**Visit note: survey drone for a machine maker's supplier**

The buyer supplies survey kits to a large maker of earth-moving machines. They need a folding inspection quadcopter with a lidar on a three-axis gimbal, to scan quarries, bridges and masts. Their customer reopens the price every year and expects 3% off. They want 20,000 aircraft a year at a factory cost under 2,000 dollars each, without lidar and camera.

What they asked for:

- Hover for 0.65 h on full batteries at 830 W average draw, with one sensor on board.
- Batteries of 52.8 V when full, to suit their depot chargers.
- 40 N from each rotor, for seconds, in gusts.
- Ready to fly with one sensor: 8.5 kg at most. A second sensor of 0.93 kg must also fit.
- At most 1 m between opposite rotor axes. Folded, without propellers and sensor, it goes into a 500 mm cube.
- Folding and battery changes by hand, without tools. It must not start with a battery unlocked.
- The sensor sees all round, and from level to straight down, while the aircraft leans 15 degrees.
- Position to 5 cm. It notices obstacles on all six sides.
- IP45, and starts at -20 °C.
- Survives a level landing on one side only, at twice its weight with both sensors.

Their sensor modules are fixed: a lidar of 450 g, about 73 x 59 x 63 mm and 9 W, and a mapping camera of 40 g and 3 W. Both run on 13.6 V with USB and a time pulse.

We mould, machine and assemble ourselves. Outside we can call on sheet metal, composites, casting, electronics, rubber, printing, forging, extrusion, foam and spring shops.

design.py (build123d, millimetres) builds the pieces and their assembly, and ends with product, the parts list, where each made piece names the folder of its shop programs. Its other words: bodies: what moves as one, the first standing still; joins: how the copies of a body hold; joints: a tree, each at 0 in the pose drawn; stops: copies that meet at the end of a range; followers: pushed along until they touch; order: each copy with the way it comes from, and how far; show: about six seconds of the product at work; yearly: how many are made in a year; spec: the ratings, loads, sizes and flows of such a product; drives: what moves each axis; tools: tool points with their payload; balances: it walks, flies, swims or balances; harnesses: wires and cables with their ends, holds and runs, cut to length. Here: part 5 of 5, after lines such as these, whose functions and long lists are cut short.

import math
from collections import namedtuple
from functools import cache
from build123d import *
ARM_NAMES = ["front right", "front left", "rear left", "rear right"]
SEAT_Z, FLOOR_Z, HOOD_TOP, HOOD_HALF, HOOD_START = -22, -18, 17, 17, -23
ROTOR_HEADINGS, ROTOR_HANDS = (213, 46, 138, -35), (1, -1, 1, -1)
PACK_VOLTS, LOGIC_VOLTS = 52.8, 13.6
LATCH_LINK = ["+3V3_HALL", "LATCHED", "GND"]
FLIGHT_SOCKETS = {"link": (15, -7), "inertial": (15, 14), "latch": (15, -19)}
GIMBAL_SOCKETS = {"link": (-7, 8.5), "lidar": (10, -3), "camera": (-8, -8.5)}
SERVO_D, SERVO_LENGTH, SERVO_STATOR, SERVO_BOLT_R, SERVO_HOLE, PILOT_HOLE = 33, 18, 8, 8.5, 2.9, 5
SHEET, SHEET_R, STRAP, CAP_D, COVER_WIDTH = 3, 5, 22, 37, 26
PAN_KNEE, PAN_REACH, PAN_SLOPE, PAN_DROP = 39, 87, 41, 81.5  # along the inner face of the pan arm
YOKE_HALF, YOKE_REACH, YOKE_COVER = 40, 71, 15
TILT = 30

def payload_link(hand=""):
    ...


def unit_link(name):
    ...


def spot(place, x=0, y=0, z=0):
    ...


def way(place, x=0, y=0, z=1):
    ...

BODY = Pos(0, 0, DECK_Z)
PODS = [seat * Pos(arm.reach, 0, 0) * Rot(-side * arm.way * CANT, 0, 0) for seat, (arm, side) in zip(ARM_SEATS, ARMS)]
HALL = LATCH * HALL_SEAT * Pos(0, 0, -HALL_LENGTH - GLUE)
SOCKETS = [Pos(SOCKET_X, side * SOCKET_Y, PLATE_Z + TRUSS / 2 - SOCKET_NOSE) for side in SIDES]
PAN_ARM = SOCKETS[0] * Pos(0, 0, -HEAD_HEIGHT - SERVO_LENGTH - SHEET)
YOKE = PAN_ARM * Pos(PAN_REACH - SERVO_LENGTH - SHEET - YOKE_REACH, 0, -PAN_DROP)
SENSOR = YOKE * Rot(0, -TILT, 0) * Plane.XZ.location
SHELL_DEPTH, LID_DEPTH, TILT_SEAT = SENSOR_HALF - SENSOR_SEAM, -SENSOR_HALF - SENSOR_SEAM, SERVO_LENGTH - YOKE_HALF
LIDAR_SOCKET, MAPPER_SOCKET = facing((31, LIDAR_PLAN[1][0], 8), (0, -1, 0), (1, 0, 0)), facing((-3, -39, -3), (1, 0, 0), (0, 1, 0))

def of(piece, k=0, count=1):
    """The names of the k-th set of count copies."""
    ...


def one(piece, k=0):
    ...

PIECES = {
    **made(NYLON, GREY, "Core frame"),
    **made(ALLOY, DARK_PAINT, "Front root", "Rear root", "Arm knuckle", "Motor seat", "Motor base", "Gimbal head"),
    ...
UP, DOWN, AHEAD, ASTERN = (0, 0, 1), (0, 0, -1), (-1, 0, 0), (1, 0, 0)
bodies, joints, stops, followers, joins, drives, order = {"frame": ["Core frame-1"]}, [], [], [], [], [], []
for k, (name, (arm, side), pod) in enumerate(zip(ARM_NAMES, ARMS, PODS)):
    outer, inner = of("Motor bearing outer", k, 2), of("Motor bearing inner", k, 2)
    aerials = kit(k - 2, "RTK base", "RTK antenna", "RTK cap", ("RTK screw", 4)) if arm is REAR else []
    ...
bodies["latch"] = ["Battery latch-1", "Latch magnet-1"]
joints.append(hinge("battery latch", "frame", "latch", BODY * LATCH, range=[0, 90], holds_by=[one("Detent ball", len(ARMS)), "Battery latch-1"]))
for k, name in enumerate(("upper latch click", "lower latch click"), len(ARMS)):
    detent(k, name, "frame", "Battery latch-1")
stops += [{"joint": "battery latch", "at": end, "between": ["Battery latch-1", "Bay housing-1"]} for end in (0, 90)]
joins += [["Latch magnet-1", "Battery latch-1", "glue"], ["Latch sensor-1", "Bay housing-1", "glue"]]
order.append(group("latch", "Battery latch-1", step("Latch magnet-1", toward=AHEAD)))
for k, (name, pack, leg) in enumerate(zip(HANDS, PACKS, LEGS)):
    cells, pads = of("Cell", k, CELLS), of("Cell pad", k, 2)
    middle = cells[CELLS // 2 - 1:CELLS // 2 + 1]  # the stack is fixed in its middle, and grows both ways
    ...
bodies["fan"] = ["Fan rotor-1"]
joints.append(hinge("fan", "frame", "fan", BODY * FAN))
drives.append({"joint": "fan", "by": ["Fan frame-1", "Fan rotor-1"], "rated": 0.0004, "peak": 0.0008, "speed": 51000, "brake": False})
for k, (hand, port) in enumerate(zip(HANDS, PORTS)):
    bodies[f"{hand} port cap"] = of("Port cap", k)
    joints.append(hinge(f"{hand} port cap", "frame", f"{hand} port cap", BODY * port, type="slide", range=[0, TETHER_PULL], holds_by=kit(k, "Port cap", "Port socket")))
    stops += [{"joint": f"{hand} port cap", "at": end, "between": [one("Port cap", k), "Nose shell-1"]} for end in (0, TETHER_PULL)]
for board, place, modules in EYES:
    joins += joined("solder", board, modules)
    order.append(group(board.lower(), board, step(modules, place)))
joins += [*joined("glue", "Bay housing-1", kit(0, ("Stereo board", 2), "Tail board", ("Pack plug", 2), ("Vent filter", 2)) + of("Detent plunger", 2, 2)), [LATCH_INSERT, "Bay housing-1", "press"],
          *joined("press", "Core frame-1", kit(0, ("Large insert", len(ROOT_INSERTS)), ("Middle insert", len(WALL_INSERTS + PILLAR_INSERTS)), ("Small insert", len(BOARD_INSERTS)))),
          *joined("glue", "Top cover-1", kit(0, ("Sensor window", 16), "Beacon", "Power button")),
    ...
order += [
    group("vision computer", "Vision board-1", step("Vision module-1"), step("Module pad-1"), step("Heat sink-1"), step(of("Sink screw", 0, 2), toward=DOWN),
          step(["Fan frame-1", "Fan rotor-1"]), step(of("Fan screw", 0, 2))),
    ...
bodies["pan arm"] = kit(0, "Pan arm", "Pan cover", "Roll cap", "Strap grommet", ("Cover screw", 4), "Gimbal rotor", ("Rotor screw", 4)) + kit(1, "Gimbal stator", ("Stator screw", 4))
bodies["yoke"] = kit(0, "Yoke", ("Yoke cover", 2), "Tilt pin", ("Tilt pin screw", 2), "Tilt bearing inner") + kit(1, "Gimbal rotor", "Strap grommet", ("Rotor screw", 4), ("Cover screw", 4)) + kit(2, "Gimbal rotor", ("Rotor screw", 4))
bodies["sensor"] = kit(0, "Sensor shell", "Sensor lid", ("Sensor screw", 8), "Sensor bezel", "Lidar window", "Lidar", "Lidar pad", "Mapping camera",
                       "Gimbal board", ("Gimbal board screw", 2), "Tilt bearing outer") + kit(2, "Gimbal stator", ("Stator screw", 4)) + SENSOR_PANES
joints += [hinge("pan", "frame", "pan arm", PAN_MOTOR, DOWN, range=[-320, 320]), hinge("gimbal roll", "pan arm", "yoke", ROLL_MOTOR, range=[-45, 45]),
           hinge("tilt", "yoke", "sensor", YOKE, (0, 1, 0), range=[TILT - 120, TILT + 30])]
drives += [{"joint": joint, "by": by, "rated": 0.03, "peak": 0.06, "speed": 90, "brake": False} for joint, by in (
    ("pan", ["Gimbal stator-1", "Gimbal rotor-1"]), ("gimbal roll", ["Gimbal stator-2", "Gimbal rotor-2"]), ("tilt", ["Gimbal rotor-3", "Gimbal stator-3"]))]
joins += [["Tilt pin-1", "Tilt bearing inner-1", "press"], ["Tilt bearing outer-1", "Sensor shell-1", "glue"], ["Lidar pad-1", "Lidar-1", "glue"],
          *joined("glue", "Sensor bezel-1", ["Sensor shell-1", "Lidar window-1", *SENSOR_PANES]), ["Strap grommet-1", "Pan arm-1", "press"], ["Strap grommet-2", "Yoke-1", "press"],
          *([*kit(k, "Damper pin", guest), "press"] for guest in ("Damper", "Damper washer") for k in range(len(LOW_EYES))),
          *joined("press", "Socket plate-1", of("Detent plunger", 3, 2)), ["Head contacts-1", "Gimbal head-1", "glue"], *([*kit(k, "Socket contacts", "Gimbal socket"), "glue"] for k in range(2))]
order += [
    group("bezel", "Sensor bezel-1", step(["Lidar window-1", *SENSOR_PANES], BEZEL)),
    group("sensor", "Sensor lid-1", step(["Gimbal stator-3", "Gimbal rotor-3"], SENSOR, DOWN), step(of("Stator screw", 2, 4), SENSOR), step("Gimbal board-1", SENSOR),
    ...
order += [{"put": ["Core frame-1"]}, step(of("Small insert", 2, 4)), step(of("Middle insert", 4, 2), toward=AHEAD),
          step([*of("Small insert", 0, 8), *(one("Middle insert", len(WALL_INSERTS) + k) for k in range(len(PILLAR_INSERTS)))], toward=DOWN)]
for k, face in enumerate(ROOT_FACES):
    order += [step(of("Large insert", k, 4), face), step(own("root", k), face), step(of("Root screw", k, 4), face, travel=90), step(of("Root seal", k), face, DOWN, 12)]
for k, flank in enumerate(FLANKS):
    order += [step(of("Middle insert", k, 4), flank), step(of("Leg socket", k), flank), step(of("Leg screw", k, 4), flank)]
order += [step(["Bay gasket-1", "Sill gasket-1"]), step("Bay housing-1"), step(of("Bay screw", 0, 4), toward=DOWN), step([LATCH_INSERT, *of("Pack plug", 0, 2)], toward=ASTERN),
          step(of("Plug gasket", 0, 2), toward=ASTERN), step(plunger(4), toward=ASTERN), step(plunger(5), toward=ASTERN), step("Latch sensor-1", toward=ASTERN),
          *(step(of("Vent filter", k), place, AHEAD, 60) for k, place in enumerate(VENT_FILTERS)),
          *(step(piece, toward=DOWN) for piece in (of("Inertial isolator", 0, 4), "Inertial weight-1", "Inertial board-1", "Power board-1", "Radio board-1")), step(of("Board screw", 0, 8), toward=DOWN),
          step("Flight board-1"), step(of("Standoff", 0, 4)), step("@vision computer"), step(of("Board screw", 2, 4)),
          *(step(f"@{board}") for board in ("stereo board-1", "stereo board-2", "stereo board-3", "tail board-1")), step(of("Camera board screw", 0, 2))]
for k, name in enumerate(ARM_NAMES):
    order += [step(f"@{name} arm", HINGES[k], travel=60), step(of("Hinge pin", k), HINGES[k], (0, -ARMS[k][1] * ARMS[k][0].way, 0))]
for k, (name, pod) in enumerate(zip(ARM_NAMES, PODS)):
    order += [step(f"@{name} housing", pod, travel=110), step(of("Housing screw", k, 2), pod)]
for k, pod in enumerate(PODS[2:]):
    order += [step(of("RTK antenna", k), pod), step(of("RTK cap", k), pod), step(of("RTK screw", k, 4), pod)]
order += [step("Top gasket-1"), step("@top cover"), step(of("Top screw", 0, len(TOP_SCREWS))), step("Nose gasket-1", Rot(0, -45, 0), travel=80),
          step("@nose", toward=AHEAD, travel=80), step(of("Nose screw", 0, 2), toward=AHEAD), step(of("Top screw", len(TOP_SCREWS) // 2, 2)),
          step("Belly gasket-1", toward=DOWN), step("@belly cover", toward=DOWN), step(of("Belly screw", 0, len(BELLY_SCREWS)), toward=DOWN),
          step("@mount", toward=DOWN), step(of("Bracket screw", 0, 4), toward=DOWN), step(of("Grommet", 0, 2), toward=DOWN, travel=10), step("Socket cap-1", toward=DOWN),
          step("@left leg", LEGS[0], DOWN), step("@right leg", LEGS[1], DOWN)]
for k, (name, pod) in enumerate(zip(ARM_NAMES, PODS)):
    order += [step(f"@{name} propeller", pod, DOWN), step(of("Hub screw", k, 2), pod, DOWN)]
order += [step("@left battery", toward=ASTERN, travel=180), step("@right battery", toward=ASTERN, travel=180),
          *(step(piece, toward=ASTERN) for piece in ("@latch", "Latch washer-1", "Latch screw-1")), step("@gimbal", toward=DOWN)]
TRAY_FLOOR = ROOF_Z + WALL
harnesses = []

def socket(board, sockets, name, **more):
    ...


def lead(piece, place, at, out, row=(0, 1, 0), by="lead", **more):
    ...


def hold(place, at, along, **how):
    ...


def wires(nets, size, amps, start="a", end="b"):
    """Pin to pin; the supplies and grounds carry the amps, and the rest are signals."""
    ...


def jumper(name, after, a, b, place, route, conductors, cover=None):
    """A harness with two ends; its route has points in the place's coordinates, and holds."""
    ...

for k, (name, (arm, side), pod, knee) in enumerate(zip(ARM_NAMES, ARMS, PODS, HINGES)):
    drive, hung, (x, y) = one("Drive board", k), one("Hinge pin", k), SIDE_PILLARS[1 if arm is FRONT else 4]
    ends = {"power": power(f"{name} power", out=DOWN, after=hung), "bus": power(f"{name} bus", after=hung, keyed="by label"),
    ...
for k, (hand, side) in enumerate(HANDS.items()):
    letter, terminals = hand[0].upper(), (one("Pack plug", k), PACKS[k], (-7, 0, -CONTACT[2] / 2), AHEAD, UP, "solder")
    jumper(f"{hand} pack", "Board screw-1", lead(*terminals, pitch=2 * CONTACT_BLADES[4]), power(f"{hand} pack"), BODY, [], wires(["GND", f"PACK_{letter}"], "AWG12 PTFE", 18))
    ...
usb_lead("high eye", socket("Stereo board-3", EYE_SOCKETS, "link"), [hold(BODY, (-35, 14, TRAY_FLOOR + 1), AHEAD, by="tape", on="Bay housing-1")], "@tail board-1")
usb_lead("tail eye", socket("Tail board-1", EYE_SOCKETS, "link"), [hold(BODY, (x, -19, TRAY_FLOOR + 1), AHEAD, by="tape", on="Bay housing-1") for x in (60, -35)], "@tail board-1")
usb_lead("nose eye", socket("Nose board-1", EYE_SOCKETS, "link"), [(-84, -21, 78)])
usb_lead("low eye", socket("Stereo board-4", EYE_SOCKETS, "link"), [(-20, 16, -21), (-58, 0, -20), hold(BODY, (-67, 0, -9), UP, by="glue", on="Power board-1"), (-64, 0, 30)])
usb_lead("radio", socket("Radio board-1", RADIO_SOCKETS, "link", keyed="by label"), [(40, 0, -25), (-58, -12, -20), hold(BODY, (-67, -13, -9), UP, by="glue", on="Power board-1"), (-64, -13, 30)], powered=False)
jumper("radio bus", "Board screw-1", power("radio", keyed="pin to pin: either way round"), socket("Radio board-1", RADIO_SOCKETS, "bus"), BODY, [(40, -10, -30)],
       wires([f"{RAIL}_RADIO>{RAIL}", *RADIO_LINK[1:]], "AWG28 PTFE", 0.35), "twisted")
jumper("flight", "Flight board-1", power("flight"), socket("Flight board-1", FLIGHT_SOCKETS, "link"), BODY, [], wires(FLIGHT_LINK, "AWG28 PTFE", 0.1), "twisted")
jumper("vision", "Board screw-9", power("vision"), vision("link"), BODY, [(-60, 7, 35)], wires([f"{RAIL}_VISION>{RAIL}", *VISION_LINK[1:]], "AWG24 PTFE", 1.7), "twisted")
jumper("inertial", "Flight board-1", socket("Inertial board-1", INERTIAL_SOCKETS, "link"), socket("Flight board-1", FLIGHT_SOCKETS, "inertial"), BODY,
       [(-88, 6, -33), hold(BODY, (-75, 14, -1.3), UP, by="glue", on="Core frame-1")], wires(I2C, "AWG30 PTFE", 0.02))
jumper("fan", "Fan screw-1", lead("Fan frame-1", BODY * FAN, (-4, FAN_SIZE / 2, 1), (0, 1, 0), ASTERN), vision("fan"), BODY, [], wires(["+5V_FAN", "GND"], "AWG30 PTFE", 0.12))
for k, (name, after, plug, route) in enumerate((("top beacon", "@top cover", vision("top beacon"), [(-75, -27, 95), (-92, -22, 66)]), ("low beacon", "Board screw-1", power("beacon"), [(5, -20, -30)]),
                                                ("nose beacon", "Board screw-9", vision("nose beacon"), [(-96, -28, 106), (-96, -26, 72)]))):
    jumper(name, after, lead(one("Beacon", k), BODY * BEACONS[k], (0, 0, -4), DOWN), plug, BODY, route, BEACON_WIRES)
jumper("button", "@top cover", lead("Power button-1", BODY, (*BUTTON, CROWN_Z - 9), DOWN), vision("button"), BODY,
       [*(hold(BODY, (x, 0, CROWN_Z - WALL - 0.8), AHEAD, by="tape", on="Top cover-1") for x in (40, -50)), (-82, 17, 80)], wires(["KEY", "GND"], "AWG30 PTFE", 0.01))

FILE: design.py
# The latch sensor's crimped leads go through its seat first, and get their housing inside
jumper("latch", "Flight board-1", lead("Latch sensor-1", BODY * HALL, (0, 0, 0), DOWN), socket("Flight board-1", FLIGHT_SOCKETS, "latch", fitted_in_place=True), BODY,
       [(98, -3, 70), (88, -5, 90), *(hold(BODY, (x, -14, TRAY_FLOOR + 1), AHEAD, by="tape", on="Bay housing-1") for x in (70, -35)), (-56, -16, 70), (-60, -19, 24)],
       wires(LATCH_LINK, "AWG30 PTFE", 0.01), "twisted")

# The gimbal's supply, CAN, time pulse and USB pass from servo to servo through their slip rings; each data pair is twisted inside the sleeve
GIMBAL_WIRES = wires(payload_link(), "AWG30 PTFE", 0.6)
jumper("pan arm", "Stator screw-5", lead("Gimbal rotor-1", PAN_ARM, (SERVO_D / 2, 0, 6.5), ASTERN), lead("Gimbal stator-2", PAN_ARM, (PAN_REACH, 0, -PAN_DROP), ASTERN, by="JST GH 9"), PAN_ARM,
       [(28, -3.5, 6), (PAN_KNEE + 2, -3.5, 6), (PAN_REACH + 6, 0, -40), hold(PAN_ARM, (PAN_REACH + SHEET + 1.8, 0, -55), DOWN, by="tape", on="Pan arm-1")], GIMBAL_WIRES, "sleeve")
jumper("yoke", "Tilt pin screw-1", lead("Gimbal rotor-2", YOKE, (YOKE_REACH + 6.5, SERVO_D / 2, 0), (0, 1, 0), UP), lead("Gimbal rotor-3", YOKE, (0, YOKE_HALF, 0), (0, 1, 0), ASTERN, "JST GH 9"), YOKE,
       [(YOKE_REACH + 3.5, YOKE_HALF + 3.5, 0), hold(YOKE, (42, YOKE_HALF + SHEET + 1.8, 0), AHEAD, by="tape", on="Yoke-1")], GIMBAL_WIRES, "sleeve")
jumper("sensor link", "Gimbal board-1", lead("Gimbal stator-3", SENSOR, (0, 0, TILT_SEAT), UP, ASTERN, "JST GH 9"), socket("Gimbal board-1", GIMBAL_SOCKETS, "link"), SENSOR, [], GIMBAL_WIRES, "twisted")
for name, unit, place in (("lidar", "Lidar-1", LIDAR_SOCKET), ("camera", "Mapping camera-1", MAPPER_SOCKET)):
    jumper(f"sensor {name}", unit, lead(unit, SENSOR * place, (0, 0, 0), UP, ASTERN, "JST GH 5"), socket("Gimbal board-1", GIMBAL_SOCKETS, name, keyed="alike: either serves either unit"), SENSOR, [],
           wires(unit_link(name), "AWG28 PTFE", 0.7), "twisted")


def flying(turns, **gimbal):
    spin = {f"{name} rotor": 360 * turns * hand for name, hand in zip(ARM_NAMES, ROTOR_HANDS)} | {"fan": 720 * turns}
    return {"move": spin | {joint.replace("_", " "): angle for joint, angle in gimbal.items()}, "seconds": 1.3, "steady": True}


product = {
    "name": "Folding inspection quadcopter with gimballed lidar",
    "yearly": 20000,
    "pieces": PIECES,
    "bodies": bodies,
    "joins": joins,
    "joints": joints,
    "stops": stops,
    "followers": followers,
    "drives": drives,
    "tools": [{"on": "Gimbal socket-2", "at": spot(SOCKETS[1]), "payload_kg": 0.93}],  # a second sensor, on the free socket
    "balances": True,
    "order": order,
    "harnesses": harnesses,
    "show": [flying(2, tilt=TILT), flying(4, pan=160, tilt=TILT - 45, gimbal_roll=20), flying(6, pan=0, tilt=TILT - 90, gimbal_roll=-25),
             flying(8, pan=-160, tilt=TILT - 15, gimbal_roll=0), flying(10, pan=0, tilt=0)],
    "spec": {"grams": 7230,  # 6300 g with batteries, and 930 g of gimbal and sensor
             "volts": PACK_VOLTS, "watts": 830, "run_hours": 0.65, "hot": dict.fromkeys(of("Heater film", 0, 2), 40),
             "ip": 45,  # body, packs and pods have gaskets, and a seal shuts each hood's end; silicone closes the sensor's seams, and the boards in pods and sensor are varnished
             "loads": [{"on": one("Motor seat", k), "newtons": 40, "way": way(pod), "at": spot(pod, z=SEAT_Z)} for k, pod in enumerate(PODS)]}}  # full thrust
